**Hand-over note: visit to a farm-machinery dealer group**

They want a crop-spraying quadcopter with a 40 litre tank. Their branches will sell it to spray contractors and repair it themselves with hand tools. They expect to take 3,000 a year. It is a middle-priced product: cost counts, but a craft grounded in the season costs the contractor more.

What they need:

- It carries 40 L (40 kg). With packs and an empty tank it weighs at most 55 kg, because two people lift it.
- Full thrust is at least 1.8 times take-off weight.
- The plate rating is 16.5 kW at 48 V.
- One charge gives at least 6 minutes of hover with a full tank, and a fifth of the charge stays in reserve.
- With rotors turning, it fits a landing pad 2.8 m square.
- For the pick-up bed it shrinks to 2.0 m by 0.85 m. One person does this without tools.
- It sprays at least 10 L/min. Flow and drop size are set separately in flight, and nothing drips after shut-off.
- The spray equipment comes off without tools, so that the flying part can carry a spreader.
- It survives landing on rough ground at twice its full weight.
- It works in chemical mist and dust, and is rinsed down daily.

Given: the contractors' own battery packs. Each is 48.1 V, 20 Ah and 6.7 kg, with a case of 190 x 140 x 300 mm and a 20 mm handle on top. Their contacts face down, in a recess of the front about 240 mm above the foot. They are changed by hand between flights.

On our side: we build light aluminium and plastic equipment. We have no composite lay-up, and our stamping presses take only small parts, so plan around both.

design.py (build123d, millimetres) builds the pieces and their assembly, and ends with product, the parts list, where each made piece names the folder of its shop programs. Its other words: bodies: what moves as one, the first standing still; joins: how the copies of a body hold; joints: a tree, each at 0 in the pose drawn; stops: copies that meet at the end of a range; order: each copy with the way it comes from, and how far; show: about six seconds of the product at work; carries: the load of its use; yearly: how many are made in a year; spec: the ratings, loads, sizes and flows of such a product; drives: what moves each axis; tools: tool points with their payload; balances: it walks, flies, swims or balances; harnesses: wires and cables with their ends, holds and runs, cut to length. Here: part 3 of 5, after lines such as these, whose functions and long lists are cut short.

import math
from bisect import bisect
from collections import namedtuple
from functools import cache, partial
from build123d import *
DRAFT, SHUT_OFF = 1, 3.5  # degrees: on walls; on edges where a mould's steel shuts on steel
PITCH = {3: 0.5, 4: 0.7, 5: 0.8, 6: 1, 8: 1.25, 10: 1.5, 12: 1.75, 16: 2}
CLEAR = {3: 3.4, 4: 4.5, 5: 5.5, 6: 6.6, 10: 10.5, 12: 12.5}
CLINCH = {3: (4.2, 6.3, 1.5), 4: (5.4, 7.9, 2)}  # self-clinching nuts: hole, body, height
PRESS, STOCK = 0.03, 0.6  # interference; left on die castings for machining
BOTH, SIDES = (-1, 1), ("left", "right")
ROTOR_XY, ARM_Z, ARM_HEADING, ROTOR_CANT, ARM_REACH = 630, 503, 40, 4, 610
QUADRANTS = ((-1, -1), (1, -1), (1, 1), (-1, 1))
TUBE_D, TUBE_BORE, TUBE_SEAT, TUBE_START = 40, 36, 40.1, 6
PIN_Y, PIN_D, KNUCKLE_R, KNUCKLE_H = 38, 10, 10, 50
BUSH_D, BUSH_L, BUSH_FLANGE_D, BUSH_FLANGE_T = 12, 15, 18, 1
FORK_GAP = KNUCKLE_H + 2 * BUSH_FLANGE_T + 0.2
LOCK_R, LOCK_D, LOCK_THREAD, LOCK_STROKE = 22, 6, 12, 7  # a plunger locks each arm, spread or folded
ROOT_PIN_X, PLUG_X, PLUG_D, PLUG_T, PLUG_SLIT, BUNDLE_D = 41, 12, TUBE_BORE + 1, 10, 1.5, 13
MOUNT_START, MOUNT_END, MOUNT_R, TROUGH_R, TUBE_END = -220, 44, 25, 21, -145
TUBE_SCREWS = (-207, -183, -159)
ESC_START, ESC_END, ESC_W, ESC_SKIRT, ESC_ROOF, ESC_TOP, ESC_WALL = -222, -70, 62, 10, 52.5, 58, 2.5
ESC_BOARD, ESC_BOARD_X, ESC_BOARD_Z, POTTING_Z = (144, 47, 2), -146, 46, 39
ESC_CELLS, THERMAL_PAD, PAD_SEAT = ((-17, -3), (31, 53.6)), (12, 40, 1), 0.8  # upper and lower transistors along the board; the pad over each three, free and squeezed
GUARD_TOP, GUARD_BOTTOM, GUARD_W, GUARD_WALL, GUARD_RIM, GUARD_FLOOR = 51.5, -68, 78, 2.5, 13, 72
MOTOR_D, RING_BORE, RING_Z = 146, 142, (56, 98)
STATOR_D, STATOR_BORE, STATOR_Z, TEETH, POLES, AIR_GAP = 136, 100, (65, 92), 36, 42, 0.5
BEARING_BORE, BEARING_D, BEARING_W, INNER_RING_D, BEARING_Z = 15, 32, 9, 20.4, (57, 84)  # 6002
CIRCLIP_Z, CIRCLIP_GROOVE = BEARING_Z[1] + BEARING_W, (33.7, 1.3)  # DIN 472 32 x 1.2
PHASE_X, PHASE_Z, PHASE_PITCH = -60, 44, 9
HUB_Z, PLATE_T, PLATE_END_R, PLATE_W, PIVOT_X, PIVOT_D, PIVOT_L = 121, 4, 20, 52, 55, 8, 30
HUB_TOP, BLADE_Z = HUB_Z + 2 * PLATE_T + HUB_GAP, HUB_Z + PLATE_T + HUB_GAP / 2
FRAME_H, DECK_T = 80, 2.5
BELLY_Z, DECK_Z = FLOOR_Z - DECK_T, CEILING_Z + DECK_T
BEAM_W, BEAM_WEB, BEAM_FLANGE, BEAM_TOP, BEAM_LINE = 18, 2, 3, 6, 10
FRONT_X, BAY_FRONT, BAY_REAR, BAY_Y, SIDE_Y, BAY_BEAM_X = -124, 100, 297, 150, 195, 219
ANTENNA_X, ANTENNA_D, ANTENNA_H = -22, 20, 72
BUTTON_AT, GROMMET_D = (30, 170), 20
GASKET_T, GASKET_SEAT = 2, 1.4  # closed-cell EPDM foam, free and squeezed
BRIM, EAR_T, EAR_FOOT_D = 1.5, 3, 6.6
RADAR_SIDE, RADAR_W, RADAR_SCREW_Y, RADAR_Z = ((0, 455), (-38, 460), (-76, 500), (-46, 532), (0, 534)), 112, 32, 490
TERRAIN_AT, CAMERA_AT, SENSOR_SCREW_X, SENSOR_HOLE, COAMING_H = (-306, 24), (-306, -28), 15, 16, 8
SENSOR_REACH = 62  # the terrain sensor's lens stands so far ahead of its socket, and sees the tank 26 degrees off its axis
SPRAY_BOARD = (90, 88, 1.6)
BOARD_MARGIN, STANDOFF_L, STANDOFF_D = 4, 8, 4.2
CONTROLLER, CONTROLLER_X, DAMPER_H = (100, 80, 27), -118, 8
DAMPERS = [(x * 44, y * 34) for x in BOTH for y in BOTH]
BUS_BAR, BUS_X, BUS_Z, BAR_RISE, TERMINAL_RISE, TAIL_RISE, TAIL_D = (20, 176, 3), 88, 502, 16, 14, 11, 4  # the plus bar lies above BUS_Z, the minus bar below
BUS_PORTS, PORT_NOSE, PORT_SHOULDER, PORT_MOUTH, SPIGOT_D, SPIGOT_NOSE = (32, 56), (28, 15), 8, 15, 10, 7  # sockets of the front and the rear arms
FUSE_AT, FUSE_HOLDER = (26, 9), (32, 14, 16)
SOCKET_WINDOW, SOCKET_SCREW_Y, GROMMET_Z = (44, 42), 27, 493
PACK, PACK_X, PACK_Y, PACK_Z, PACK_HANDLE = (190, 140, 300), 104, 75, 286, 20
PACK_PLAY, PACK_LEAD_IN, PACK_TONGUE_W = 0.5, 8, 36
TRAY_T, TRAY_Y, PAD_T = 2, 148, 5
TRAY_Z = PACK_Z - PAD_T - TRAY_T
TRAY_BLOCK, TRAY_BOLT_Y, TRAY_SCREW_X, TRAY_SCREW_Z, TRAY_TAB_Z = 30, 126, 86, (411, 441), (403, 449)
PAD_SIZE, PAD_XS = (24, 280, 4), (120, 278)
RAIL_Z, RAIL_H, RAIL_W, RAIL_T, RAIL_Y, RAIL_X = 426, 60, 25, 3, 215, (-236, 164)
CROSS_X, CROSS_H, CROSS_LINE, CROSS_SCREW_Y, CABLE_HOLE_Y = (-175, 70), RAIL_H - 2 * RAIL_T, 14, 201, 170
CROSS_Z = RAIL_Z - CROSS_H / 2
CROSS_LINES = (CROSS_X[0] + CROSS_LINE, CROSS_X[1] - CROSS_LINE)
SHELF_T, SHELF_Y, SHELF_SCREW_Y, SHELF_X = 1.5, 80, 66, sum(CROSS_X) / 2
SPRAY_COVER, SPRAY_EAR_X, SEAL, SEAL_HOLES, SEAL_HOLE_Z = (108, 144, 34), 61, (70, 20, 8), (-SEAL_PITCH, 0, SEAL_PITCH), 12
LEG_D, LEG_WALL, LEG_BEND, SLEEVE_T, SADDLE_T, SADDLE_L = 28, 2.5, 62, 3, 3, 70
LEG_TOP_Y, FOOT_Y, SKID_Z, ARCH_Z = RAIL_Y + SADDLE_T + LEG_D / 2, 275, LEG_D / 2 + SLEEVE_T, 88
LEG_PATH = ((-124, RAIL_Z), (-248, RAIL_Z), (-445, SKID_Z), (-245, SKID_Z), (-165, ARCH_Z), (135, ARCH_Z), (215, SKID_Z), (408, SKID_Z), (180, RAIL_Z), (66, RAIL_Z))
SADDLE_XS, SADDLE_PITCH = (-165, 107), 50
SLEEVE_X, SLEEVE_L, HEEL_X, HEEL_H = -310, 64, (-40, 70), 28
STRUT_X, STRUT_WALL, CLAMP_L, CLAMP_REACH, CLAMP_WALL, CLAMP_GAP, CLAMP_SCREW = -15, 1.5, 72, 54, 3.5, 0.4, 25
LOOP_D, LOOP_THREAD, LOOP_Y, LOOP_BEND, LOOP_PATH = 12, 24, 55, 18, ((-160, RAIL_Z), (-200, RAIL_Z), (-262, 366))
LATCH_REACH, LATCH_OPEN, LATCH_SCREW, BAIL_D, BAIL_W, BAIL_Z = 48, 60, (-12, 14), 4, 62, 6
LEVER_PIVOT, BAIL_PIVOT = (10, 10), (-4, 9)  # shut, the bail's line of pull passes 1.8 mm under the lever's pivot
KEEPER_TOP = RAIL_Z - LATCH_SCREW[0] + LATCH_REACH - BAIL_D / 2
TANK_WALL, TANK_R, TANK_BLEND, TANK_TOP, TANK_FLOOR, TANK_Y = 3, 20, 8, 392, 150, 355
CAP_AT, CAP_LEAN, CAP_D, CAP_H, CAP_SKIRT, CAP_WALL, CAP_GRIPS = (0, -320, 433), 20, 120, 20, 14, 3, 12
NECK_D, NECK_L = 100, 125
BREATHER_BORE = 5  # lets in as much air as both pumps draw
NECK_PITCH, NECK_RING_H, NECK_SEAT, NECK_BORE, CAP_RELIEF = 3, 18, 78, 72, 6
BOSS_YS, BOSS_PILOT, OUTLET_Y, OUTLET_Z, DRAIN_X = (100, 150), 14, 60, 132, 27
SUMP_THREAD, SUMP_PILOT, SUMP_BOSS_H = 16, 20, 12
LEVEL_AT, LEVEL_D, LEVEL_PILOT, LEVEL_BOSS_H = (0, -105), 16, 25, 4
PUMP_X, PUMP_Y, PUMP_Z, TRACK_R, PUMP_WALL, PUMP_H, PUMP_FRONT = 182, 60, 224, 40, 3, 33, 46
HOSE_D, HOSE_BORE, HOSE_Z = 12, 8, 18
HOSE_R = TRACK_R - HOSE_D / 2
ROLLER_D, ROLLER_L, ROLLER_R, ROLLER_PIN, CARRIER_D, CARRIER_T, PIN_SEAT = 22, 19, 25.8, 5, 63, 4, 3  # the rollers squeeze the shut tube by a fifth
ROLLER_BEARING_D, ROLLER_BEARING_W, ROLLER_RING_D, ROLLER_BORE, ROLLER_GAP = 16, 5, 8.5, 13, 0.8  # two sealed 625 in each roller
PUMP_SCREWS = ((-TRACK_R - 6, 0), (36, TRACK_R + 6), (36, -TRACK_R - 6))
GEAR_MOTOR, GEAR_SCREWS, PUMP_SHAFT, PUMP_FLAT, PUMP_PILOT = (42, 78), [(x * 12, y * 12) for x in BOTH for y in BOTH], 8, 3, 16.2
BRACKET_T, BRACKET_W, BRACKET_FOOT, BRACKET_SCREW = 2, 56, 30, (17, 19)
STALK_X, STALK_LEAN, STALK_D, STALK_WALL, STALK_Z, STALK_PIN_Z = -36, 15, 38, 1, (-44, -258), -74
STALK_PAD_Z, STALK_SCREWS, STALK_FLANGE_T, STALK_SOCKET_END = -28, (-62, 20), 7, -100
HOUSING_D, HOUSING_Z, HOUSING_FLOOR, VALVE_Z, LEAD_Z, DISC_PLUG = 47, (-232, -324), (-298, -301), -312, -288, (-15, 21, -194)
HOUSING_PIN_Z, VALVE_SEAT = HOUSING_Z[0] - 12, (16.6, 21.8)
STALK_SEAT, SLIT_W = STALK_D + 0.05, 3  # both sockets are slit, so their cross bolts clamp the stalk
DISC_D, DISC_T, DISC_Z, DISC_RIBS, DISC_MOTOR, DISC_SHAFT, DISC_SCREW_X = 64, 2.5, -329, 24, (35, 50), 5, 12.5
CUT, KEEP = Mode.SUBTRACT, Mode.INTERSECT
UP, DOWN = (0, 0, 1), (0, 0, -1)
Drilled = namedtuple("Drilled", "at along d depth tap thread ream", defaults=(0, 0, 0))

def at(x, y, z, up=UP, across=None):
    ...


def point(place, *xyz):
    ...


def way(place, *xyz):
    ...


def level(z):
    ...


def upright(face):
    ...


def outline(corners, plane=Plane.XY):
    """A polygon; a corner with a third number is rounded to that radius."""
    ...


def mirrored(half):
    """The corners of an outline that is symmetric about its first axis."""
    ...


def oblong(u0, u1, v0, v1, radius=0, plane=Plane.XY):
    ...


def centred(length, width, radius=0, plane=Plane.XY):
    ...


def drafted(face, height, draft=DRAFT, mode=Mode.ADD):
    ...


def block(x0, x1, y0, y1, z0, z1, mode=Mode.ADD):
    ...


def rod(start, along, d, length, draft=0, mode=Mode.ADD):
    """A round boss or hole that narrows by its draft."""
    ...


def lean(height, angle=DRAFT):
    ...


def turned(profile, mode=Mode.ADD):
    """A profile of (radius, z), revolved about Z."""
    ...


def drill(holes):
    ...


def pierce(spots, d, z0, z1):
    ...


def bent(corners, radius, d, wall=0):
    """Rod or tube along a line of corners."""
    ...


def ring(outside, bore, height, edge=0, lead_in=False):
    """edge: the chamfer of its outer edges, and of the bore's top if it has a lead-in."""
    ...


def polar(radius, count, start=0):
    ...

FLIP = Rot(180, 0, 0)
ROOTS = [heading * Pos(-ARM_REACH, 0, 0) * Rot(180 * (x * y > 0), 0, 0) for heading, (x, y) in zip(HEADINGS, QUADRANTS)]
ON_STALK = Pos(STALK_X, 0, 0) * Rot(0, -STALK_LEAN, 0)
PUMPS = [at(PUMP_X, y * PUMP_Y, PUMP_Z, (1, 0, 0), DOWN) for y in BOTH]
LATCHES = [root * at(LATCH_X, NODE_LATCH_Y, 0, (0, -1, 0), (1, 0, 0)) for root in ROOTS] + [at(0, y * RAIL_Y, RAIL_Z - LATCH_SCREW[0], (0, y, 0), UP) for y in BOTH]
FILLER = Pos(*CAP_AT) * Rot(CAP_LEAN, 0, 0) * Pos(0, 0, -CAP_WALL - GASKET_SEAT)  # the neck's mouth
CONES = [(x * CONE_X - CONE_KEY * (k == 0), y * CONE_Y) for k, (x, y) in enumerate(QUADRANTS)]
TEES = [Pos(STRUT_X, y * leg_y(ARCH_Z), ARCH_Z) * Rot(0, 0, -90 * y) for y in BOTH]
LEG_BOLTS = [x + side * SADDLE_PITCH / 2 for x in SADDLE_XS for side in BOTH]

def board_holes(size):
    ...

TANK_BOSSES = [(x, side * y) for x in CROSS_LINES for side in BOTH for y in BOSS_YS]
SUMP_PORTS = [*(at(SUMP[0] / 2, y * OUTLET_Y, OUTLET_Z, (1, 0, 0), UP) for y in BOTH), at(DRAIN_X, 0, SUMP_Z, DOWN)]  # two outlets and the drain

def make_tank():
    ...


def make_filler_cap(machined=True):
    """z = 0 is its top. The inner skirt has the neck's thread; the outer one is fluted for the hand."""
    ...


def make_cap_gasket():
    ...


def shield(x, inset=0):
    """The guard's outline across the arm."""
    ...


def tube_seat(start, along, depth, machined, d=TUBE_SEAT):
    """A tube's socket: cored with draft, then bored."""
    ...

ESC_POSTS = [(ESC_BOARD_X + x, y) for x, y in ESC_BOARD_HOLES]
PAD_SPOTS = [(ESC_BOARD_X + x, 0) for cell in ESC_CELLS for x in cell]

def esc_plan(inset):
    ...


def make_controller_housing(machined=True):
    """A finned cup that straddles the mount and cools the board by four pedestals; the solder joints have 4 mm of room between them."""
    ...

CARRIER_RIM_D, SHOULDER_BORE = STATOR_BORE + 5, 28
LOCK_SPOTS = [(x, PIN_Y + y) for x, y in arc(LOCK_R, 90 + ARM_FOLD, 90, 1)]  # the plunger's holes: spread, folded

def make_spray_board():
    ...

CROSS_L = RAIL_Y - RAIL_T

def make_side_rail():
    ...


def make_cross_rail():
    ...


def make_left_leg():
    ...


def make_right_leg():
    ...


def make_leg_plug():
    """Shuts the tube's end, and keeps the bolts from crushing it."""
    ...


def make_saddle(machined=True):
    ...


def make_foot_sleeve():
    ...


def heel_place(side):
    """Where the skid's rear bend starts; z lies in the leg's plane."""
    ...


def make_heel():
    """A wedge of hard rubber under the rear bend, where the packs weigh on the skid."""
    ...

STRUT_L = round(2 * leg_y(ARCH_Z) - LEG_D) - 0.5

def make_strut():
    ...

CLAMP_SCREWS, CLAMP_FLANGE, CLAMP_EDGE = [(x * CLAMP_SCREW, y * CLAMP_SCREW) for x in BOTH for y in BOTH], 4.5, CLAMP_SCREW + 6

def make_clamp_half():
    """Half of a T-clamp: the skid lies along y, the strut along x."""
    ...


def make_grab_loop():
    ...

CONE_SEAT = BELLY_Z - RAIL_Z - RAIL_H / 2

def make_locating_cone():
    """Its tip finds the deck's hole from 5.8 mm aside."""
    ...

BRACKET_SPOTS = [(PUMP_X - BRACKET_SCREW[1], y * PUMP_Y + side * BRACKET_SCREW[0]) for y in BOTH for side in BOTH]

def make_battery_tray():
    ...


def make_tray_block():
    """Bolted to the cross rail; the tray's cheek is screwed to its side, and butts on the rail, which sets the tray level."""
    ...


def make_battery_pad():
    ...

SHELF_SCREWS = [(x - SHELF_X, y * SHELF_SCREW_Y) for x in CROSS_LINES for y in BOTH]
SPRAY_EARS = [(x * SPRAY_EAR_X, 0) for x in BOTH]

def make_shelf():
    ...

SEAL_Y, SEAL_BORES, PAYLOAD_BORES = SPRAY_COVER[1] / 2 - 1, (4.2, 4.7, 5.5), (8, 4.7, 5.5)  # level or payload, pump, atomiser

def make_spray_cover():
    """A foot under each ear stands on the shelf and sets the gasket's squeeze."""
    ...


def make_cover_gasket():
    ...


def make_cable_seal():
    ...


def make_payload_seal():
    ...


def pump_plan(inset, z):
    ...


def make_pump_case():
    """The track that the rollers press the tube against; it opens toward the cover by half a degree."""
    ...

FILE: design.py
def make_pump_cover():
    """Two tongues hold the tube down in the case's notches."""
    with BuildPart() as cover:
        extrude(pump_plan(0, 0), PUMP_WALL)
        for y in BOTH:
            drafted(oblong(PUMP_FRONT - PUMP_WALL, PUMP_FRONT - 0.4, y * HOSE_R - 5.5, y * HOSE_R + 5.5), HOSE_Z + HOSE_D / 2 - 0.3 - PUMP_H)
        with Locations(*PUMP_SCREWS):
            rod((0, 0, 0), UP, 10, PUMP_WALL)
        pierce(PUMP_SCREWS, 3.9, 0, PUMP_WALL)
    return cover.part


ROLLERS = polar(ROLLER_R, 3)
CARRIER_H = CARRIER_T + ROLLER_L / 2 + ROLLER_GAP


def d_section(d, flat, z):
    with BuildSketch() as section:
        Circle(d / 2)
        with Locations((flat + d, 0)):
            Rectangle(2 * d, 2 * d, mode=CUT)
    return level(z) * upright(section.face())


def make_roller_carrier(machined=True):
    """Two of these, hub to hub, hold the three roller pins in blind seats; their bosses bear on the bearings' inner rings."""
    with BuildPart() as carrier:
        rod((0, 0, 0), UP, CARRIER_D, CARRIER_T)
        rod((0, 0, 0), UP, 15, CARRIER_H, DRAFT)
        if machined:
            extrude(d_section(PUMP_SHAFT - PRESS, PUMP_FLAT, 0), CARRIER_H, mode=CUT)
        else:
            drafted(d_section(PUMP_SHAFT - 0.2, PUMP_FLAT - 0.1, 0), CARRIER_H, 0.6, CUT)
        with Locations(*ROLLERS):
            rod((0, 0, CARRIER_T), UP, ROLLER_RING_D - 0.5, ROLLER_GAP)
        pierce(ROLLERS, ROLLER_PIN - 0.05, CARRIER_T - PIN_SEAT, CARRIER_T + ROLLER_GAP)
    return carrier.part


ROLLER_SEAT, ROLLER_EDGE = ROLLER_BEARING_D - 0.08, 0.4


def make_roller():
    outer, seat, end, edge = ROLLER_D / 2, ROLLER_SEAT / 2, ROLLER_L / 2, ROLLER_EDGE
    half = [(ROLLER_BORE / 2, end - ROLLER_BEARING_W), (seat, end - ROLLER_BEARING_W), (seat, end - edge), (seat + edge, end), (outer - edge, end), (outer, end - edge)]
    with BuildPart() as roller:
        turned(mirrored(half))
    return roller.part


BRACKET_H, BRACKET_DROP = TRAY_Z - PUMP_Z, 24


def make_pump_bracket():
    """Clamped between case and gear motor; its foot lies under the tray. y is up, z points to the motor."""
    t = BRACKET_T
    with BuildPart() as bracket:
        extrude(outline([(-BRACKET_DROP, 0), (BRACKET_H, 0, 2 * t), (BRACKET_H, BRACKET_FOOT), (BRACKET_H - t, BRACKET_FOOT), (BRACKET_H - t, t, t), (-BRACKET_DROP, t)], Plane.YZ), BRACKET_W / 2, both=True)
        pierce(GEAR_SCREWS, CLEAR[3], 0, t)
        pierce([(0, 0)], PUMP_PILOT, 0, t)
        for x in BOTH:
            rod((x * BRACKET_SCREW[0], BRACKET_H, BRACKET_SCREW[1]), (0, -1, 0), CLINCH[4][0], t, mode=CUT)
    return bracket.part


# ---------------------------------------------------------------- stalks and atomisers

UNDER_MOUNT = ON_STALK.inverse() * Pos(0, 0, STALK_PAD_Z)
STALK_PIN_HOLE = Drilled((HOUSING_D / 2, 0, STALK_PIN_Z), (-1, 0, 0), CLEAR[5], HOUSING_D + 1)
STALK_BRACKET_HOLES = [STALK_PIN_HOLE, *(Drilled(point(UNDER_MOUNT, x, 0, 0), way(UNDER_MOUNT, *DOWN), CLEAR[5], STALK_FLANGE_T + 1) for x in STALK_SCREWS)]
STALK_HOLES = [Drilled((x * STALK_D / 2, 0, z), (-x, 0, 0), CLEAR[bolt], 3) for z, bolt in ((STALK_PIN_Z, 5), (HOUSING_PIN_Z, 3)) for x in BOTH]


def slit(mouth, root):
    """Across a socket, square to its bolt; it narrows toward its root."""
    wide = SLIT_W / 2 + lean(abs(mouth - root))
    return outline([(-wide, mouth), (wide, mouth), (SLIT_W / 2, root, 1.2), (-SLIT_W / 2, root, 1.2)], Plane.XZ)


BRACKET_SLIT, HOUSING_SLIT = (STALK_SOCKET_END, STALK_Z[0] - 4), (HOUSING_Z[0], STALK_Z[1] + 2)


def make_stalk_bracket(machined=True):
    """A socket along the stalk, under a flange that lies flat on the motor mount."""
    near, far = (point(UNDER_MOUNT, x, 0, 0)[0] for x in STALK_SCREWS)
    with BuildPart() as bracket:
        drafted(outline(mirrored([(near - 10, 11, 8), (0, 29, 26), (far + 9, 11, 8)]), level(-10)), -45)
        split(bisect_by=Plane(UNDER_MOUNT).offset(-STALK_FLANGE_T))
        rod((0, 0, -10), DOWN, HOUSING_D, -10 - STALK_SOCKET_END, 0.6)
        split(bisect_by=Plane(UNDER_MOUNT), keep=Keep.BOTTOM)
        rod((0, 0, STALK_Z[0]), DOWN, STALK_SEAT - 1.6, 60, -0.55, CUT)
        extrude(slit(*BRACKET_SLIT), HOUSING_D, both=True, mode=CUT)
        rod((0, 0, STALK_Z[0]), UP, STALK_D - 2, 35, -4, CUT)
        if machined:
            tube_seat((0, 0, STALK_SOCKET_END), UP, STALK_Z[0] - STALK_SOCKET_END, True, STALK_SEAT)
            drill(STALK_BRACKET_HOLES)
    return bracket.part


def make_stalk():
    with BuildPart() as stalk:
        with Locations((0, 0, STALK_Z[1])):
            add(ring(STALK_D, STALK_D - 2 * STALK_WALL, STALK_Z[0] - STALK_Z[1]))
        drill(STALK_HOLES)
    return stalk.part


LEAD_WAY = (-0.8, 0.6, 0)
HOUSING_HOLES = [Drilled((0, VALVE_SEAT[1], VALVE_Z), (0, -1, 0), CLEAR[10], 7), Drilled((LEAD_WAY[0] * HOUSING_D / 2, LEAD_WAY[1] * HOUSING_D / 2, LEAD_Z), [-v for v in LEAD_WAY], 7, 6),
                 *(Drilled((x * HOUSING_D / 2, 0, HOUSING_PIN_Z), (-x, 0, 0), CLEAR[3], 6) for x in BOTH)]


def make_atomiser_housing(machined=True):
    """The motor stands on the floor; under it a skirt forms the intake space, and a collar shields the shaft."""
    (top, bottom), (floor, under), outer, bore = HOUSING_Z, HOUSING_FLOOR, HOUSING_D / 2, STALK_D / 2
    with BuildPart() as housing:
        turned([(4, floor), (bore - 1, floor), (bore - 0.6, STALK_Z[1]), (bore, STALK_Z[1]), (bore + 0.25, top), (outer - 1.2, top), (outer, floor), (outer - 0.4, bottom),
                (bore + 0.4, bottom), (bore, under), (7.4, under), (7.2, under - 6), (6, under - 6), (5.8, under), (4, under)])
        drafted(oblong(-10.2, 10.2, VALVE_SEAT[0], bore + 0.7, 0, level(under)), bottom - under, 0.6)  # flats for the valve's nut and shoulder
        drafted(oblong(-12, 12, VALVE_SEAT[1], outer + 2, 0, level(floor)), bottom - floor, -0.6, CUT)
        pierce([(x * DISC_SCREW_X, 0) for x in BOTH], CLEAR[3], under, floor)
        extrude(slit(*HOUSING_SLIT), HOUSING_D, both=True, mode=CUT)
        if machined:
            drill(HOUSING_HOLES)
    return housing.part


def disc_rib():
    with BuildPart() as rib:
        block(14, DISC_D / 2 - 5, -0.6, 0.6, 0, 3)
        block(DISC_D / 2 - 3.5, DISC_D / 2 - 0.5, -0.6, 0.6, 0, 3)
    return rib.part


DISC_HUB = HOUSING_FLOOR[1] - 2 - DISC_Z


def make_disc():
    """Liquid runs out between the ribs; the notch near their ends cuts it into drops."""
    with BuildPart() as disc:
        turned([(0, -DISC_T), (DISC_D / 2, -DISC_T), (DISC_D / 2 - 0.1, 0), (5.6, 0, 2), (5.1, DISC_HUB), (DISC_SHAFT / 2 + 0.4, DISC_HUB), (DISC_SHAFT / 2 + 0.1, 5), (0, 5)])
        with PolarLocations(0, DISC_RIBS):
            add(disc_rib())
        extrude(d_section(DISC_SHAFT + 0.1, 2.05, -3), 9, mode=CUT)
    return disc.part


# ---------------------------------------------------------------- standard parts

HEADS = {"ISO4762": {3: (5.5, 3), 4: (7, 4), 5: (8.5, 5), 6: (10, 6)}, "ISO7380": {3: (5.7, 1.65), 4: (7.6, 2.2), 5: (9.5, 2.75), 6: (10.5, 3.3)}}
NUTS = {"ISO10511": {3: (5.5, 2.4, 4), 4: (7, 3.2, 5), 5: (8, 4.7, 6.2), 6: (10, 5.2, 7), 8: (13, 6.8, 9.2)}, "ISO4035": {10: (16, 5, 0), 12: (18, 6, 0)}}
STEEL_WASHER_T = 1.6


def hexagon(flats, z=0):
    return outline(polar(flats / math.sqrt(3), 6), level(z))


@cache
def standard_part(name):
    kind, size = name.split()
    d, length = [*map(float, size.lstrip("M").split("x")), 0][:2]
    r = d / 2
    shank = [(0, -length), (0.78 * r, -length), (r, 0.12 * d - length), (r, 0)]
    with BuildPart() as part:
        if kind in HEADS:
            head, high = HEADS[kind][d]
            crown = [(head / 2, 0.9 * high), (0.45 * head, high)] if kind == "ISO4762" else [(head / 2, 0.25 * high), (0.25 * head, high)]
            turned([*shank, (head / 2, 0), *crown, (0, high)])
            extrude(hexagon(d * (0.8 if kind == "ISO4762" else 0.63), high), -0.55 * high, mode=CUT)
        elif kind == "ISO10642":
            turned([*shank[:3], (r, -0.62 * d), (1.12 * d, 0), (0, 0)])
            extrude(hexagon(0.65 * d), -0.44 * d, mode=CUT)
        elif kind == "TAPPING":
            turned([(0, -length), (0.1 * d, -length), (r, 0.8 * d - length), (r, 0), (0.95 * d, 0), (0.95 * d, 0.48 * d), (0.62 * d, 0.83 * d), (0, 0.83 * d)])
            extrude(hexagon(0.6 * d, 0.83 * d), -0.45 * d, mode=CUT)
        elif kind in NUTS:
            flats, high, collar = NUTS[kind][d]
            extrude(hexagon(flats), high)
            if collar:
                rod((0, 0, high), UP, 0.94 * flats, collar - high, 15)
            pierce([(0, 0)], d, 0, high + collar)
        elif kind == "ISO7089":
            add(ring(2 * d, d + 0.4, STEEL_WASHER_T))
        elif kind == "CLINCH":
            hole, body, high = CLINCH[d]
            turned([(r, -0.9), (hole / 2, -0.9), (hole / 2, 0), (body / 2, 0), (body / 2, high), (r, high)])
        elif kind == "STANDOFF":
            add(ring(STANDOFF_D, d, length))
        else:
            rod((0, 0, 0), UP, d, length)
    return part.part


def shoulder_screw(d, length, head, high, thread, thread_length):
    """ISO 7379; the shoulder is ground 0.04 under its size."""
    with BuildPart() as screw:
        turned([(0, high), (head / 2 - 0.6, high), (head / 2, high - 0.6), (head / 2, 0), (d / 2 - 0.02, 0), (d / 2 - 0.02, -length), (thread / 2, -length), (thread / 2, -length - thread_length), (0, -length - thread_length)])
        extrude(hexagon(d / 2, high), -high / 2, mode=CUT)
    return screw.part


def revolved(profile):
    with BuildPart() as part:
        turned(profile)
    return part.part


# ---------------------------------------------------------------- bought units


def arm_tube(cant):
    start = TUBE_START - ARM_REACH
    with BuildPart() as tube:
        with Locations(at(start, 0, 0, (1, 0, 0))):
            add(ring(TUBE_D, TUBE_BORE, TUBE_END - start))
        pierce([(x, 0) for x in TUBE_SCREWS], CLEAR[5], -TUBE_D, 0)
        with Locations(Rot(-cant, 0, 0)):
            rod((ROOT_PIN_X - ARM_REACH, -TUBE_D, 0), (0, 1, 0), 5.2, 2 * TUBE_D, mode=CUT)
    return tube.part


def radial(half, count):
    """The corners of one tooth, given for its upper half, repeated round the axis."""
    tooth = [*((x, -y) for x, y in half), *reversed(half)]
    return [(x * c - y * s, x * s + y * c) for c, s in polar(1, count) for x, y in tooth]


def make_stator():
    yoke, shoe = STATOR_BORE / 2 + 3.5, STATOR_D / 2 - 0.2
    with BuildPart() as stator:
        extrude(outline(radial([(yoke, 2.2), (shoe - 1.5, 2.2), (shoe - 1.3, 4.8), (shoe, 4.8)], TEETH), level(STATOR_Z[0])), STATOR_Z[1] - STATOR_Z[0])
        pierce([(0, 0)], STATOR_BORE + 0.04, *STATOR_Z)
    return stator.part


def make_winding():
    inner, (low, high) = STATOR_BORE / 2 + 3.6, STATOR_Z
    with BuildPart() as coil:
        extrude(oblong(-4.4, 4.4, low - 6, high + 8, 3.5, Plane.YZ.offset(inner)), 12)
        block(0, STATOR_D, -2.2, 2.2, low, high, CUT)
    with BuildPart() as winding:
        turned([(inner + 3, low - 8), (inner + 9, low - 8), (inner + 9, low - 4), (inner + 3, low - 4)])
        with PolarLocations(0, TEETH):
            add(coil.part)
        for k in (-1, 0, 1):
            rod((PHASE_X, k * PHASE_PITCH, PHASE_Z), UP, 7, low - 7 - PHASE_Z)
    return winding.part


def make_magnet_ring():
    face = STATOR_D / 2 + AIR_GAP
    with BuildPart() as magnets:
        rod((0, 0, STATOR_Z[0]), UP, RING_BORE - 0.06, STATOR_Z[1] - STATOR_Z[0])
        extrude(outline(radial([(face + 1.8, 4.4), (face, 4.4)], POLES)), STATOR_Z[1], mode=CUT)
    return magnets.part


def make_circlip():
    with BuildPart() as clip:
        add(ring(CIRCLIP_GROOVE[0], SHOULDER_BORE, 1.2))
        block(0, BEARING_D, -4, 4, 0, 2, CUT)
    return clip.part


def make_lamp():
    with BuildPart() as lamp:
        extrude(shield(GUARD_FLOOR, GUARD_RIM), 7)
        rod((GUARD_FLOOR, 0, 0), (-1, 0, 0), 7, 5)
    return lamp.part


def make_thermal_pad():
    with BuildPart() as pad:
        extrude(centred(*THERMAL_PAD[:2]), THERMAL_PAD[2])
    return pad.part

def make_potting():
    """Poured into the upturned housing, over the board and the roots of its leads."""
    with BuildPart() as resin:
        drafted(esc_plan(ESC_WALL / 2), ESC_ROOF - ESC_WALL / 2 - ESC_SKIRT)
        split(bisect_by=level(POTTING_Z))
        add(make_controller_housing(False), mode=CUT)
        extrude(Pos(ESC_BOARD_X, 0) * centred(*ESC_BOARD[:2], 2, level(ESC_BOARD_Z)), -ESC_BOARD[2], mode=CUT)
        for spot in PAD_SPOTS:
            extrude(Pos(*spot) * centred(*THERMAL_PAD[:2], 0, level(ESC_BOARD_Z)), THERMAL_PAD[2], mode=CUT)
        head, high = HEADS["ISO7380"][3]
        pierce(ESC_POSTS, head, ESC_BOARD_Z - ESC_BOARD[2] - high, ESC_BOARD_Z)
    return resin.part


def cross_pin(spot, d, length, mode=Mode.ADD):
    rod((spot[0], -length / 2, spot[1]), (0, 1, 0), d, length, mode=mode)


def make_latch_base():
    """x points to the keeper."""
    x, z = LEVER_PIVOT
    with BuildPart() as base:
        extrude(oblong(-19, 20, -25, 25, 1), 2)
        for y in BOTH:
            extrude(outline([(x - 8, 1), (x + 9, 1), (x + 5, z + 5, 4), (x - 5, z + 5, 4)], Plane.XZ.offset(y * 21.2)), 1, both=True)
        cross_pin(LEVER_PIVOT, 6, 50)
        pierce([(LATCH_SCREW[0], y * LATCH_SCREW[1]) for y in BOTH], CLEAR[4], 0, 2)
    return base.part


def make_latch_lever():
    """Shut, the bail's pull holds its feet down on the base; open, its nose meets the base."""
    x, z = LEVER_PIVOT
    nose = (z - 2) / math.sin(math.radians(LATCH_OPEN))
    with BuildPart() as lever:
        extrude(outline([(x + nose, z), (x + 4, z + 5.5, 3), (-26, z + 5.5, 1), (-26, z + 2), (-18, 2), (-13, 2), (-10, 3), (0, 3), (x + 3, z - 5.5, 3)], Plane.XZ), 24.8, both=True)
        block(-17, x + nose, -22.3, 22.3, 0, 20, CUT)
        block(-26, x, -22.3, 22.3, 0, z + 3.5, CUT)
        cross_pin(LEVER_PIVOT, 6.06, 50, CUT)
        cross_pin(BAIL_PIVOT, 8.06, 50, CUT)
    return lever.part


def make_latch_bail():
    """A U-bolt through a cross pin; its four nuts set the draw."""
    half, reach = BAIL_W / 2, math.dist(BAIL_PIVOT, (LATCH_REACH, BAIL_Z))
    with BuildPart() as bail:
        cross_pin((0, 0), 8, BAIL_W + 10)
        add(bent([(-10, -half, 0), (reach, -half, 0), (reach, half, 0), (-10, half, 0)], 5, BAIL_D))
        for x, y in QUADRANTS:
            extrude(at(0, y * half, 0, (x, 0, 0)) * hexagon(7, 3.2), 3.2)
    return bail.part


LUG_H = (FRAME_H - FORK_GAP) / 2


def make_lock_body():
    with BuildPart() as body:
        rod((0, 0, 0), DOWN, LOCK_THREAD, LUG_H)
        extrude(hexagon(14), 5)
        pierce([(0, 0)], LOCK_D + 0.06, -LUG_H, 5)
        pierce([(0, 0)], LOCK_D + 2.2, -LOCK_STROKE - 2, 0)
    return body.part


def make_lock_pin():
    r, collar = LOCK_D / 2, -LOCK_STROKE
    tip = collar - LUG_H
    return revolved([(0, tip), (r - 0.8, tip), (r, tip + 0.8), (r, collar - 2), (r + 1, collar - 2), (r + 1, collar), (r, collar), (r, 5), (6, 5), (5, 14), (10, 17), (10, 22, 3), (0, 22)])


BLADE_SLOTS, SOCKET_TOP, PACK_BARB, CATCH_X, CATCH_ROOT = (-16, 16), 24, 2.8, PACK[0] - 2 + PACK_PLAY, 40


def make_battery_socket():
    """Floating contact blades behind the beam; the two poles come out in front of it, and between them a sealed spigot with the data lead."""
    face = BUS_X - BAY_FRONT
    with BuildPart() as socket:
        block(0, 30, -32, 32, -SOCKET_TOP, SOCKET_TOP)
        for y in BLADE_SLOTS:
            block(9, 25, y - 1.5, y + 1.5, SOCKET_TOP, SOCKET_TOP + 20)
        chamfer(socket.edges().group_by(Axis.Z)[-1], 1)
        block(face, 0, -15, 15, -19.5, 19.5)
        rod((face, 0, 0), (-1, 0, 0), SPIGOT_D, BUS_BAR[2] + PORT_SHOULDER)
        rod((face, 0, 0), (-1, 0, 0), SPIGOT_NOSE, BUS_BAR[2] + PORT_MOUTH)
        for side in BOTH:
            rod((face, 0, side * TERMINAL_RISE), (1, 0, 0), 6, 10.5, mode=CUT)
            rod((0, side * SOCKET_SCREW_Y, 0), (1, 0, 0), 4, 11, mode=CUT)
    return socket.part


def bus_socket(plug):
    """It stands across both bars, with a tail soldered into each."""
    with BuildPart() as socket:
        extrude(centred(*(size + 5 for size in PORT_NOSE), 3), PORT_SHOULDER)
        extrude(centred(*PORT_NOSE, 1.5), PORT_MOUTH)
        for x in BOTH:
            rod((x * TAIL_RISE, 0, 0), DOWN, TAIL_D, BUS_BAR[2] + 1)
        sockets(plug, Pos(0, 0, PORT_MOUTH))
        for x in BOTH:
            rod((x * plug[0] / 4, 0, 0), UP, plug[1] * 0.6, PORT_MOUTH)
    return socket.part


def make_battery():
    """x = 0 is its front. It slides down over the socket; a sprung tongue on its back catches under the bottom deck, and its sloped barb takes up the tolerance of the tray."""
    length, width, height = PACK
    seat, catch, wall = BUS_Z + SOCKET_TOP - PACK_Z + 3, BELLY_Z - PACK_Z - 0.6, CATCH_X
    with BuildPart() as pack:
        extrude(oblong(0, length - 2, -width / 2, width / 2, 10), height)
        chamfer(pack.edges().group_by(Axis.Z)[-1], 5)
        chamfer(pack.edges().group_by(Axis.Z)[0], PACK_LEAD_IN)
        block(30, length - 32, -45, 45, height - 14, height, CUT)
        top = height + PACK_HANDLE
        extrude(outline([(8, height), (16, top, 8), (length - 18, top, 8), (length - 10, height), (length - 28, height), (length - 34, top - 11), (32, top - 11), (26, height)], Plane.XZ), 13, both=True)
        for y in BOTH:
            with Locations((length / 2, y * width / 2, 98)):
                with Locations(*[(16 * i, 0, 16 * k) for i in range(-1, 6) for k in range(-4, 5)]):
                    Box(7, 8, 8, mode=CUT)
            block(0, length, y * (width / 2 - 1.5), y * width, height - 26, height - 23, CUT)
            block(105, 165, y * (width / 2 - 2), y * width, height - 70, height - 30, CUT)  # sunk panel
            for k in range(5):
                block(108 + 12 * k, 114 + 12 * k, y * (width / 2 - 2), y * width, height - 20, height, CUT)  # ribs of the lid
            pierce([(x, y * 56) for x in (16, length - 18)], 7, height - 3, height)  # the lid's screw wells
        rod((45, -30, height - 14), UP, 14, 3, 10)  # button and charge gauge
        for k in range(4):
            rod((70 + 12 * k, -30, height - 14), UP, 5, 1)
        extrude(outline([(0, 0), (36, 0), (28, 16), (28, seat), (0, seat)], Plane.XZ), 35, both=True, mode=CUT)
        for y in BLADE_SLOTS:
            extrude(outline([(y + u, seat + v) for v, u in mirrored([(0, 3.5), (3, 1.5), (21, 1.5)])], Plane.YZ.offset(3)), 20, mode=CUT)
        block(wall - 12, length, -PACK_TONGUE_W / 2 - 1, PACK_TONGUE_W / 2 + 1, CATCH_ROOT, height, CUT)
        tongue = [(wall - 7, CATCH_ROOT - 20), (wall, CATCH_ROOT - 5), (wall, catch - 20), (wall + PACK_BARB, catch - 1), (wall, catch), (wall, height - 8), (wall - 3, height - 8)]
        extrude(outline(tongue, Plane.XZ), PACK_TONGUE_W / 2, both=True)
    return pack.part


GH4, PHD14, AS150, XT60, AERIAL_L = (6.4, 4.4, 3.2), (16, 5.2, 4.7), (25.2, 12.2, 14.2), (15.7, 8.4, 8.2), 7  # the sockets of these plugs, and SMA
SENSOR_PORTS = [at(-CONTROLLER[0] / 2, y, 12, (-1, 0, 0), (0, 1, 0)) for y in (-16, 0, 16)]
HUB_PORT = at(CONTROLLER[0] / 2, 0, 14, (1, 0, 0), (0, -1, 0))
AERIAL_PORTS = [at(8 + 12 * x, y * CONTROLLER[1] / 2, 12, (0, y, 0)) for x, y in QUADRANTS]


def sockets(size, *places):
    with Locations(*places):
        block(-size[0] / 2, size[0] / 2, -size[1] / 2, size[1] / 2, -size[2], 0, CUT)


def make_flight_controller():
    length, width, height = CONTROLLER
    with BuildPart() as case:
        extrude(centred(length, width, 4), height)
        with Locations(*DAMPERS):
            block(-6, 6, -6, 6, 3, height, CUT)
        with GridLocations(0, 7, 1, 7):
            block(-36, 36, -2, 2, height - 3, height, CUT)
        pierce(DAMPERS, CLEAR[3], 0, 3)
        sockets(GH4, *SENSOR_PORTS)
        sockets(PHD14, HUB_PORT)
        with Locations(*AERIAL_PORTS):
            rod((0, 0, 0), UP, 6.3, AERIAL_L)
    return case.part


def make_radar():
    with BuildPart() as radar:
        extrude(outline(RADAR_SIDE, Plane.XZ), RADAR_W / 2, both=True)
        fillet([e for e in radar.edges() if e.center().X < -1], 12)
        for y in BOTH:
            rod((0, y * RADAR_SCREW_Y, RADAR_Z), (-1, 0, 0), 4, 11, mode=CUT)
        sockets(GH4, at(0, 0, RADAR_Z, (1, 0, 0), (0, 1, 0)))
    return radar.part


def sensor(width, height, lens_at, lens_way):
    """A sealed case that hangs under the nose and reaches forward under the radar."""
    with BuildPart() as case:
        extrude(oblong(-SENSOR_REACH - 10, SENSOR_SCREW_X + 6, -width / 2, width / 2, 5), -height)
        chamfer(case.edges().group_by(Axis.Z)[0], 2)
        rod(lens_at, lens_way, 13, 4)
        pierce([(x * SENSOR_SCREW_X, 0) for x in BOTH], 3, -8, 0)
        sockets(GH4, Rot(0, 0, 90))
    return case.part


def cable_clip(bore, height):
    with BuildPart() as clip:
        turned([(0, -5), (2, -5), (2, 0), (6, 0), (6, 3), (3.5, 5), (3, height - bore / 4), (0, height - bore / 4)])
        rod((-5, 0, height), (1, 0, 0), bore + 4, 10)
        rod((-5, 0, height), (1, 0, 0), bore, 10, mode=CUT)
        block(-5, 5, -0.5, 0.5, height, 2 * height, CUT)
    return clip.part


def make_fuse_holder():
    """The origin lies under the hole in its tab."""
    with BuildPart() as holder:
        extrude(oblong(-FUSE_HOLDER[0] - 6, -6, -FUSE_HOLDER[1] / 2, FUSE_HOLDER[1] / 2, 3), FUSE_HOLDER[2])
        extrude(oblong(-10, 6, -5, 5, 3), EAR_T)
        pierce([(0, 0)], CLEAR[4], 0, EAR_T)
    return holder.part


def make_level_sensor():
    with BuildPart() as probe:
        turned([(0, -262), (6, -262), (6, -14), (LEVEL_D / 2, -14), (LEVEL_D / 2, LEVEL_BOSS_H), (11, LEVEL_BOSS_H), (11, 22), (0, 22)])
        extrude(hexagon(24, LEVEL_BOSS_H), 6)
    return probe.part


def make_outlet():
    r = SUMP_THREAD / 2
    with BuildPart() as outlet:
        turned([(0, -56), (r - 1.5, -56), (r - 1.5, -SUMP_BOSS_H), (r, -SUMP_BOSS_H), (r, FITTING_L), (0, FITTING_L)])
        extrude(hexagon(22), 6)
        pierce([(0, 0)], HOSE_BORE, -54, FITTING_L)
        for z in range(-50, -18, 6):
            rod((-10, 0, z), (1, 0, 0), 4, 20, mode=CUT)
    return outlet.part


def make_drain_plug():
    with BuildPart() as plug:
        turned([(0, -SUMP_BOSS_H), (SUMP_THREAD / 2, -SUMP_BOSS_H), (SUMP_THREAD / 2, 0), (13, 0), (13, 4, 1), (0, 4)])
        extrude(centred(5, 26, 2), 14)
    return plug.part


def motor_case(size, screws, shaft, spigot):
    """Its face is at z = 0, and the shaft points up."""
    with BuildPart() as case:
        rod((0, 0, 0), DOWN, *size)
        chamfer(case.edges().group_by(Axis.Z)[0], 2)
        rod((0, 0, 0), UP, *spigot)
        pierce([(0, 0)], shaft + 0.06, -20, spigot[1])
        pierce(screws, 3, -8, 0)
    return case.part


ROTOR_Z = HOSE_Z - CARRIER_H


def make_pump_shaft():
    with BuildPart() as shaft:
        rod((0, 0, ROTOR_Z), DOWN, PUMP_SHAFT, ROTOR_Z + BRACKET_T + 19.9)
        extrude(d_section(PUMP_SHAFT, PUMP_FLAT, ROTOR_Z), 2 * CARRIER_H)
    return shaft.part


def make_disc_shaft():
    with BuildPart() as shaft:
        rod((0, 0, DISC_Z + 5), UP, DISC_SHAFT, HOUSING_FLOOR[0] + 19.9 - DISC_Z - 5)
        extrude(d_section(DISC_SHAFT, 2, DISC_Z - 2), 7)
        rod((0, 0, DISC_Z - 2), DOWN, 4, 7)
    return shaft.part


PLUG_EXIT = (-30, 0, 28)


def make_payload_plug():
    with BuildPart() as plug:
        turned([(6, 4), (9, 4), (9, 17), (8, 17), (8, 37, 3), (0, 37), (0, 13), (6, 13)])
        rod((0, 0, PLUG_EXIT[2]), (-1, 0, 0), 14, -PLUG_EXIT[0], 4)
    return plug.part


FITTING_L = 20
COUPLING = [(HOSE_BORE / 2, -9), (5.2, -9), (6, -6), (6, -5), (5.5, -5), (5.5, 0), (9, 0), (9, 6), (7.5, 6), (7.5, FITTING_L), (HOSE_BORE / 2, FITTING_L)]  # the outlet's latch drops behind its collar


def elbow(coupled):
    """The pump's tube enters along x; the hose leaves downward."""
    with BuildPart() as piece:
        extrude(outline(polar(10, 6), Plane.YZ), 10)
        rod((0, 0, 0), (1, 0, 0), 16, FITTING_L + 8)
        rod((FITTING_L, 0, 0), DOWN, 15, FITTING_L)
        if coupled:
            with Locations(at(FITTING_L, 0, -FITTING_L, DOWN)):
                rod((0, 0, 0), DOWN, 19, 11)
                block(-4, 4, 0, 13, -7, -1)
                add(revolved([(0, -9), *COUPLING[1:6], (0, 0)]), mode=CUT)
        rod((FITTING_L, 0, 0), DOWN, HOSE_BORE - 0.2, FITTING_L, mode=CUT)
        rod((0, 0, 0), (1, 0, 0), HOSE_BORE, FITTING_L + 5, mode=CUT)
        rod((0, 0, 0), (1, 0, 0), HOSE_D - 0.8, 10, mode=CUT)
    return piece.part


VALVE_Y, VALVE_H, VALVE_MOUTH = HOUSING_D / 2 + 15, 56, 11


def make_valve():
    with BuildPart() as valve:
        rod((0, VALVE_Y, VALVE_Z - 8), UP, 26, VALVE_H - 6)
        rod((0, VALVE_Y, VALVE_Z), UP, 15, VALVE_H)
        rod((0, VALVE_Y, VALVE_Z), (0, -1, 0), 14, VALVE_Y - VALVE_SEAT[1] + 0.05)
        rod((0, VALVE_Y, VALVE_Z), (0, -1, 0), 10, VALVE_Y - VALVE_MOUTH)
        rod((0, VALVE_Y, VALVE_Z), (0, -1, 0), 6, VALVE_Y, mode=CUT)
        rod((0, VALVE_Y, VALVE_Z - 4), UP, HOSE_BORE, VALVE_H + 4, mode=CUT)
    return valve.part


BUSH = [(PIN_D / 2 + 0.02, BUSH_FLANGE_T), (BUSH_FLANGE_D / 2, BUSH_FLANGE_T), (BUSH_FLANGE_D / 2, 0), (BUSH_D / 2 + 0.02, 0), (BUSH_D / 2 + 0.02, -BUSH_L), (PIN_D / 2 + 0.02, -BUSH_L)]
ANTENNA = [(0, -9), (5, -9), (5, 0), (ANTENNA_D / 2 + 3, 0), (ANTENNA_D / 2 + 2, 8), (ANTENNA_D / 2 - 1, 14), (ANTENNA_D / 2, ANTENNA_H - 20), (ANTENNA_D / 2, ANTENNA_H, 2), (0, ANTENNA_H)]
DAMPER = [(0, -5), (1.5, -5), (1.5, 0), (5, 0), (5, DAMPER_H), (1.5, DAMPER_H), (1.5, 3), (0, 3)]
GROMMET = [(7.5, -2), (12.5, -2), (12.5, 0), (GROMMET_D / 2, 0), (GROMMET_D / 2, RAIL_T), (11.5, RAIL_T), (GROMMET_D / 2, RAIL_T + 2), (7.5, RAIL_T + 2)]
NECK_RING = [(NECK_BORE / 2, 0), (NECK_D / 2 - 1.5, 0), (NECK_D / 2, -1.5), (NECK_D / 2, -NECK_RING_H), (NECK_SEAT / 2 - 0.1, -NECK_RING_H), (NECK_SEAT / 2 - 0.5, -NECK_RING_H - 5), (NECK_BORE / 2, -NECK_RING_H - 5)]
SCREEN = [(0, -70), (30, -70), (NECK_BORE / 2 - 0.1, 0), (NECK_BORE / 2 + 3, 0), (NECK_BORE / 2 + 3, 1), (NECK_BORE / 2 - 1.5, 1), (29, -69), (0, -69)]
TANK_BOSS = [(0, -6), (BOSS_PILOT / 2, -6), (BOSS_PILOT / 2, 0), (16, 0), (14, CROSS_Z - TANK_TOP), (3, CROSS_Z - TANK_TOP), (3, -4), (0, -4)]
LEVEL_BOSS = [(LEVEL_D / 2, -14), (LEVEL_PILOT / 2 - 0.5, -14), (LEVEL_PILOT / 2, 0), (21, 0), (20, LEVEL_BOSS_H), (LEVEL_D / 2, LEVEL_BOSS_H)]
SUMP_BOSS = [(SUMP_THREAD / 2, -TANK_WALL), (SUMP_PILOT / 2, -TANK_WALL), (SUMP_PILOT / 2, 0), (14, 0), (13, SUMP_BOSS_H), (SUMP_THREAD / 2, SUMP_BOSS_H)]
SPRING_H = PIVOT_L - (HUB_TOP - HUB_Z)  # of 1.25 free: 430 N
DISC_SPRING = [(4.1, SPRING_H - 0.7), (9, 0), (9, 0.7), (4.1, SPRING_H)]
VENT = [(3, -CAP_WALL - 3), (3.6, -CAP_WALL - 3), (4.3, -CAP_WALL - 0.5), (4.3, -CAP_WALL), (4, -CAP_WALL), (4, 0), (7, 0), (6, 4), (BREATHER_BORE / 2, 4), (BREATHER_BORE / 2, 2), (3, 2)]
BUTTON = [(0, -16), (6, -16), (6, 0), (9, 0), (8.5, 3), (5, 3), (5, 6), (0, 6)]
PANEL_SOCKET = [(0, -11), (6, -11), (6, 0), (9, 0), (9, 3), (6, 3), (6, 13), (0, 13)]


# ---------------------------------------------------------------- parts list: what each piece is, and where its copies stand

Piece = namedtuple("Piece", "make entry places")
HERE = [Location()]
BLACK, BLACK_METAL, ANODISED, RED, BLADE_GREY = "#1c1c1e plastic", "#1e1f22 paint", "#1e1f22 anodised", "#e5352f plastic", "#85888f plastic"
ALU, SHEET, PROFILE, DIECAST, NYLON = "aluminium 6061-T6", "aluminium 5052-H32", "aluminium 6063-T6", "aluminium A380", "PA6-GF30"


def made(make, material, finish, places, **more):
    return Piece(make, dict(folder=make.__name__[5:], material=material, finish=finish, **more), places)


def bought(make, name, finish, grams, places, **more):
    return Piece(make, dict(bought=name, finish=finish, grams=grams, **more), places)


def standard(name, places, finish="stainless steel"):
    return Piece(partial(standard_part, name), dict(bought=name, finish=finish), places)


def thread(d, start, along, length, male=False, pitch=None):
    return {"male": male, "d": d, "pitch": pitch or PITCH[d], "from": list(start), "to": [s + a * length for s, a in zip(start, along)]}


def on(frames, *places):
    return [frame * place for frame in frames for place in places]


def spots(places, z, up=UP):
    return [at(*xy, z, up) for xy in places]


def on_draft(y, rise, head):
    """Where a screw's head comes to rest on a drafted wall."""
    return y - lean(rise - head / 2)


DARK = "blackened steel"
SHELF = [Pos(SHELF_X, 0, CROSS_Z - SHELF_T)]
BARS = [at(BUS_X, 0, BUS_Z + z * BAR_RISE, (-1, 0, 0), (0, 0, z)) for z in (1, -1)]
BUS_SOCKETS = [at(BUS_X - BUS_BAR[2], y * BUS_PORTS[x > 0], BUS_Z, (-1, 0, 0), UP) for x, y in (*QUADRANTS, (0, 0))]  # four arms and the feed
ON_WEB = [at(BAY_FRONT - BEAM_WEB, 0, BUS_Z, (-1, 0, 0), UP)]
SOCKETS = [Pos(BAY_FRONT, y * PACK_Y, BUS_Z) for y in BOTH]
KEEPERS = [Pos(0, y * (SIDE_Y + BEAM_WEB), KEEPER_TOP) * Rot(0, 0, 90 - 90 * y) for y in BOTH]
CROSS_RAILS = [Pos(CROSS_X[0], 0, CROSS_Z) * Rot(0, 0, -90), Pos(CROSS_X[1], 0, CROSS_Z) * Rot(0, 0, 90)]
LATCH_HOLES = [(LATCH_SCREW[0], y * LATCH_SCREW[1]) for y in BOTH]
BAILS = on(LATCHES, Pos(BAIL_PIVOT[0], 0, BAIL_PIVOT[1]) * Rot(0, math.degrees(math.atan2(BAIL_PIVOT[1] - BAIL_Z, LATCH_REACH - BAIL_PIVOT[0])), 0))
HINGES, LOCKS = ([point(root, *spot, 0)[:2] for root in ROOTS] for spot in ((0, PIN_Y), LOCK_SPOTS[0]))
SEALS = [at(SHELF_X, y * (SEAL_Y + SEAL[2] / 2), CROSS_Z + GASKET_SEAT, (0, -y, 0), (y, 0, 0)) for y in BOTH]
ON_CONTROLLER = [Pos(CONTROLLER_X, 0, DECK_Z + DAMPER_H)]
SOCKET_R = HOUSING_D / 2 - lean(-14 - STALK_PIN_Z, 0.6)
HOUSING_R = HOUSING_D / 2 - 0.93  # at its cross bolt
INLETS, DELIVERIES = on(PUMPS, Pos(PUMP_FRONT, HOSE_R, HOSE_Z)), on(PUMPS, Pos(PUMP_FRONT, -HOSE_R, HOSE_Z) * FLIP)
COUPLINGS = on(DELIVERIES, at(FITTING_L, 0, -FITTING_L, DOWN))
IN_SUMP = on(SUMP_PORTS, Pos(0, 0, SUMP_BOSS_H))
ROLLER_BEARINGS = on(PUMPS, *(at(*spot, HOSE_Z + z * ROLLER_L / 2, (0, 0, -z)) for spot in ROLLERS for z in BOTH))
MOTOR = "frameless outrunner motor set 136 x 27, 36N42P, 78 rpm/V, 48 V 4 kW"
MOTOR_BEARING = "ball bearing 6002-2RS C3"  # greater inner clearance, as both rings are pressed
GEARED = "brushless planetary gear motor 42 mm, 48 V 110 W, 660 rpm, with driver and speed output"
SPINNER = "sealed brushless motor 35 mm, 48 V 160 W, 16000 rpm, with driver, 4 A current limit and speed output"
LATCH = "adjustable over-centre toggle latch with U-bolt, stainless, 4 kN"
PLUNGER = "spring-loaded indexing plunger M12, pin 6 mm, stainless"

# Every screw that ends in a tapped hole or a clinch nut carries a patch of threadlocker
PIECES = {
    "Side rail": made(make_side_rail, ALU, ANODISED, [Pos(0, -RAIL_Y, RAIL_Z), Pos(0, RAIL_Y, RAIL_Z) * FLIP]),
    "Cross rail": made(make_cross_rail, ALU, ANODISED, CROSS_RAILS),
    "Cross rail nut": standard("CLINCH M4", [at(x, side * y, RAIL_Z + z * (CROSS_H / 2 - RAIL_T), (0, 0, -z)) for x in CROSS_LINES for side in BOTH for y, z in ((CROSS_SCREW_Y, -1), (CROSS_SCREW_Y, 1), (SHELF_SCREW_Y, -1))]),
    "Rail screw": standard("ISO7380 M4x10", [at(x, y * CROSS_SCREW_Y, RAIL_Z + z * RAIL_H / 2, (0, 0, z)) for x in CROSS_LINES for y in BOTH for z in BOTH], DARK),
    "Shelf": made(make_shelf, SHEET, ANODISED, SHELF),
    "Shelf screw": standard("ISO7380 M4x8", on(SHELF, *spots(SHELF_SCREWS, 0, DOWN)), DARK),
    "Shelf nut": standard("CLINCH M4", on(SHELF, *spots(SPRAY_EARS, 0, DOWN))),
    "Shelf standoff": standard("STANDOFF M3x8", on(SHELF, *spots(board_holes(SPRAY_BOARD), 0))),
    "Spray board": made(make_spray_board, "FR4", "green plastic", on(SHELF, Pos(0, 0, STANDOFF_L))),
    "Spray board screw": standard("ISO7380 M3x8", on(SHELF, *spots(board_holes(SPRAY_BOARD), STANDOFF_L + SPRAY_BOARD[2]))),
    "Cover gasket": made(make_cover_gasket, "foam", "black rubber", on(SHELF, Pos(0, 0, SHELF_T))),
    "Cable seal": made(make_cable_seal, "rubber EPDM", "black rubber", SEALS[:1]),
    "Payload seal": made(make_payload_seal, "rubber EPDM", "black rubber", SEALS[1:]),
    "Spray cover": made(make_spray_cover, "PC-ABS", BLACK, on(SHELF, Pos(0, 0, SHELF_T + GASKET_SEAT))),
    "Spray cover screw": standard("ISO7380 M4x8", on(SHELF, *spots(SPRAY_EARS, SHELF_T + GASKET_SEAT + EAR_T))),
    "Rail grommet": bought(partial(revolved, GROMMET), "rubber grommet 20 x 15", "black rubber", 2, [at(CROSS_X[0], CABLE_HOLE_Y, RAIL_Z, (1, 0, 0)), *(at(CROSS_X[1], y * CABLE_HOLE_Y, RAIL_Z, (-1, 0, 0)) for y in BOTH)], material="rubber EPDM"),
    "Grab loop": made(make_grab_loop, ALU, "#a3202c anodised", HERE),
    "Outer loop nut": standard("ISO4035 M12", [at(CROSS_X[0], y * LOOP_Y, RAIL_Z, (-1, 0, 0)) for y in BOTH], DARK),
    "Inner loop nut": standard("ISO4035 M12", [at(CROSS_X[0] + RAIL_T, y * LOOP_Y, RAIL_Z, (1, 0, 0)) for y in BOTH], DARK),
    "Left leg": made(make_left_leg, ALU, BLACK_METAL, HERE),
    "Right leg": made(make_right_leg, ALU, BLACK_METAL, HERE),
    "Leg plug": made(make_leg_plug, "acetal (POM)", BLACK, [at(LEG_PATH[k][0], y * LEG_TOP_Y, RAIL_Z, UP, (x, 0, 0)) for y in BOTH for k, x in ((0, -1), (-1, 1))]),
    "Saddle": made(make_saddle, PROFILE, ANODISED, [at(x, y * RAIL_Y, RAIL_Z, (0, y, 0), (1, 0, 0)) for y in BOTH for x in SADDLE_XS]),
    "Leg bolt": standard("ISO7380 M6x45", [at(x, y * (LEG_TOP_Y + LEG_D / 2), RAIL_Z, (0, y, 0)) for y in BOTH for x in LEG_BOLTS], DARK),
    "Leg nut": standard("ISO10511 M6", [at(x, y * CROSS_L, RAIL_Z, (0, -y, 0)) for y in BOTH for x in LEG_BOLTS]),
    "Foot sleeve": made(make_foot_sleeve, "rubber EPDM", "black rubber", [Pos(SLEEVE_X, y * FOOT_Y, SKID_Z) for y in BOTH]),
    "Heel": made(make_heel, "rubber EPDM", "black rubber", [heel_place(y) for y in BOTH]),
    "Strut": made(make_strut, ALU, BLACK_METAL, [at(STRUT_X, -STRUT_L / 2, ARCH_Z, (0, 1, 0))]),
    "Clamp half": made(make_clamp_half, NYLON, BLACK, on(TEES, Location(), FLIP)),
    "Clamp screw": standard("ISO4762 M4x16", on(TEES, *spots(CLAMP_SCREWS, CLAMP_FLANGE))),
    "Clamp nut": standard("ISO10511 M4", on(TEES, *spots(CLAMP_SCREWS, -CLAMP_FLANGE, DOWN))),
    "Locating cone": made(make_locating_cone, NYLON, BLACK, spots(CONES, BELLY_Z - CONE_SEAT)),
    "Cone screw": standard("ISO4762 M4x12", spots(CONES, BELLY_Z - CONE_SEAT + 3)),
    "Cone nut": standard("ISO10511 M4", spots(CONES, BELLY_Z - CONE_SEAT - RAIL_T, DOWN)),

    "Tank": made(make_tank, "HDPE", "#eef0ec plastic", HERE),
    "Neck ring": bought(partial(revolved, NECK_RING), "spin-weld filler neck, thread 100 x 3", "#eef0ec plastic", 65, [FILLER], material="HDPE", threads=[thread(NECK_D, (0, 0, 0), DOWN, NECK_RING_H, True, NECK_PITCH)]),
    "Tank boss": bought(partial(revolved, TANK_BOSS), "spin-weld boss with blind M6 insert", "white plastic", 9, spots(TANK_BOSSES, TANK_TOP), material="HDPE", threads=[thread(6, (0, 0, CROSS_Z - TANK_TOP), DOWN, 11)]),
    "Tank screw": standard("ISO4762 M6x12", spots(TANK_BOSSES, CROSS_Z + RAIL_T)),
    "Sump boss": bought(partial(revolved, SUMP_BOSS), "spin-weld boss M16, flush inside", "white plastic", 5, SUMP_PORTS, material="HDPE", threads=[thread(SUMP_THREAD, (0, 0, SUMP_BOSS_H), DOWN, SUMP_BOSS_H + TANK_WALL)]),
    "Outlet": bought(make_outlet, "screw-in tank outlet M16 with strainer and FKM sealing ring, for 12 mm hose", "white plastic", 10, IN_SUMP[:2], material="PP", threads=[thread(SUMP_THREAD, (0, 0, 0), DOWN, SUMP_BOSS_H, True)]),
    "Drain plug": bought(make_drain_plug, "winged drain plug M16 with FKM sealing ring", BLACK, 6, IN_SUMP[2:], material="PP", threads=[thread(SUMP_THREAD, (0, 0, 0), DOWN, SUMP_BOSS_H, True)]),
    "Level sensor": bought(make_level_sensor, "capacitive level probe 260 mm, 3.3 V, M16 with sealing ring", BLACK, 60, spots([LEVEL_AT], TANK_TOP), material="PP", threads=[thread(LEVEL_D, (0, 0, LEVEL_BOSS_H), DOWN, 18, True)]),
    "Level boss": bought(partial(revolved, LEVEL_BOSS), "spin-weld socket M16", "white plastic", 8, spots([LEVEL_AT], TANK_TOP), material="HDPE", threads=[thread(LEVEL_D, (0, 0, LEVEL_BOSS_H), DOWN, 18)]),
    "Filler screen": bought(partial(revolved, SCREEN), "filler strainer basket 72 mm, 50 mesh", "white plastic", 22, [FILLER], material="PP"),
    "Filler cap": made(make_filler_cap, "PP", "#303134 plastic", [Pos(*CAP_AT) * Rot(CAP_LEAN, 0, 0)], threads=[thread(NECK_D, (0, 0, -CAP_H), UP, CAP_H - CAP_WALL, False, NECK_PITCH)]),
    "Cap gasket": made(make_cap_gasket, "foam", "black rubber", [FILLER]),
    "Vent": bought(partial(revolved, VENT), f"snap-in breather valve 8 mm, air way {BREATHER_BORE} mm", "white plastic", 1, [Pos(*CAP_AT) * Rot(CAP_LEAN, 0, 0)], material="PP"),

    "Battery tray": made(make_battery_tray, SHEET, "#55575c paint", HERE),
    "Tray block": made(make_tray_block, ALU, ANODISED, [at(CROSS_X[1] + TRAY_BLOCK / 2, y * (TRAY_Y - TRAY_BLOCK / 2), RAIL_Z, (0, 0, y), (1, 0, 0)) for y in BOTH]),
    "Tray screw": standard("ISO7380 M6x12", [at(TRAY_SCREW_X, y * (TRAY_Y + TRAY_T), z, (0, y, 0)) for y in BOTH for z in TRAY_SCREW_Z]),
    "Tray bolt": standard("ISO7380 M6x16", [at(CROSS_X[1] - RAIL_T, y * TRAY_BOLT_Y, z, (-1, 0, 0)) for y in BOTH for z in TRAY_SCREW_Z]),
    "Battery pad": made(make_battery_pad, "rubber EPDM", "black rubber", [Pos(x, 0, PACK_Z - PAD_T) for x in PAD_XS]),
    "Battery": bought(make_battery, "lithium-polymer battery pack 13S 48.1 V 20 Ah with BMS protection, fuse and thermistors", "#a9acb2 plastic", 6700, [Pos(PACK_X, y * PACK_Y, PACK_Z) for y in BOTH], material="PC-ABS"),

    "Pump bracket": made(make_pump_bracket, SHEET, ANODISED, [at(PUMP_X, y * PUMP_Y, PUMP_Z, (-1, 0, 0), (0, -1, 0)) for y in BOTH]),
    "Bracket nut": standard("CLINCH M4", spots(BRACKET_SPOTS, TRAY_Z - BRACKET_T, DOWN)),
    "Bracket screw": standard("ISO7380 M4x8", spots(BRACKET_SPOTS, TRAY_Z + TRAY_T)),
    "Pump motor": bought(partial(motor_case, GEAR_MOTOR, GEAR_SCREWS, PUMP_SHAFT, (16, 4.5)), GEARED, BLACK_METAL, 480, on(PUMPS, Pos(0, 0, -BRACKET_T)), threads=[thread(3, (*xy, 0), DOWN, 8) for xy in GEAR_SCREWS]),
    "Pump shaft": bought(make_pump_shaft, GEARED, "stainless steel", 20, PUMPS),
    "Pump case": made(make_pump_case, NYLON, BLACK, PUMPS),
    "Pump motor screw": standard("ISO10642 M3x10", on(PUMPS, *spots(GEAR_SCREWS, PUMP_WALL - 0.04))),
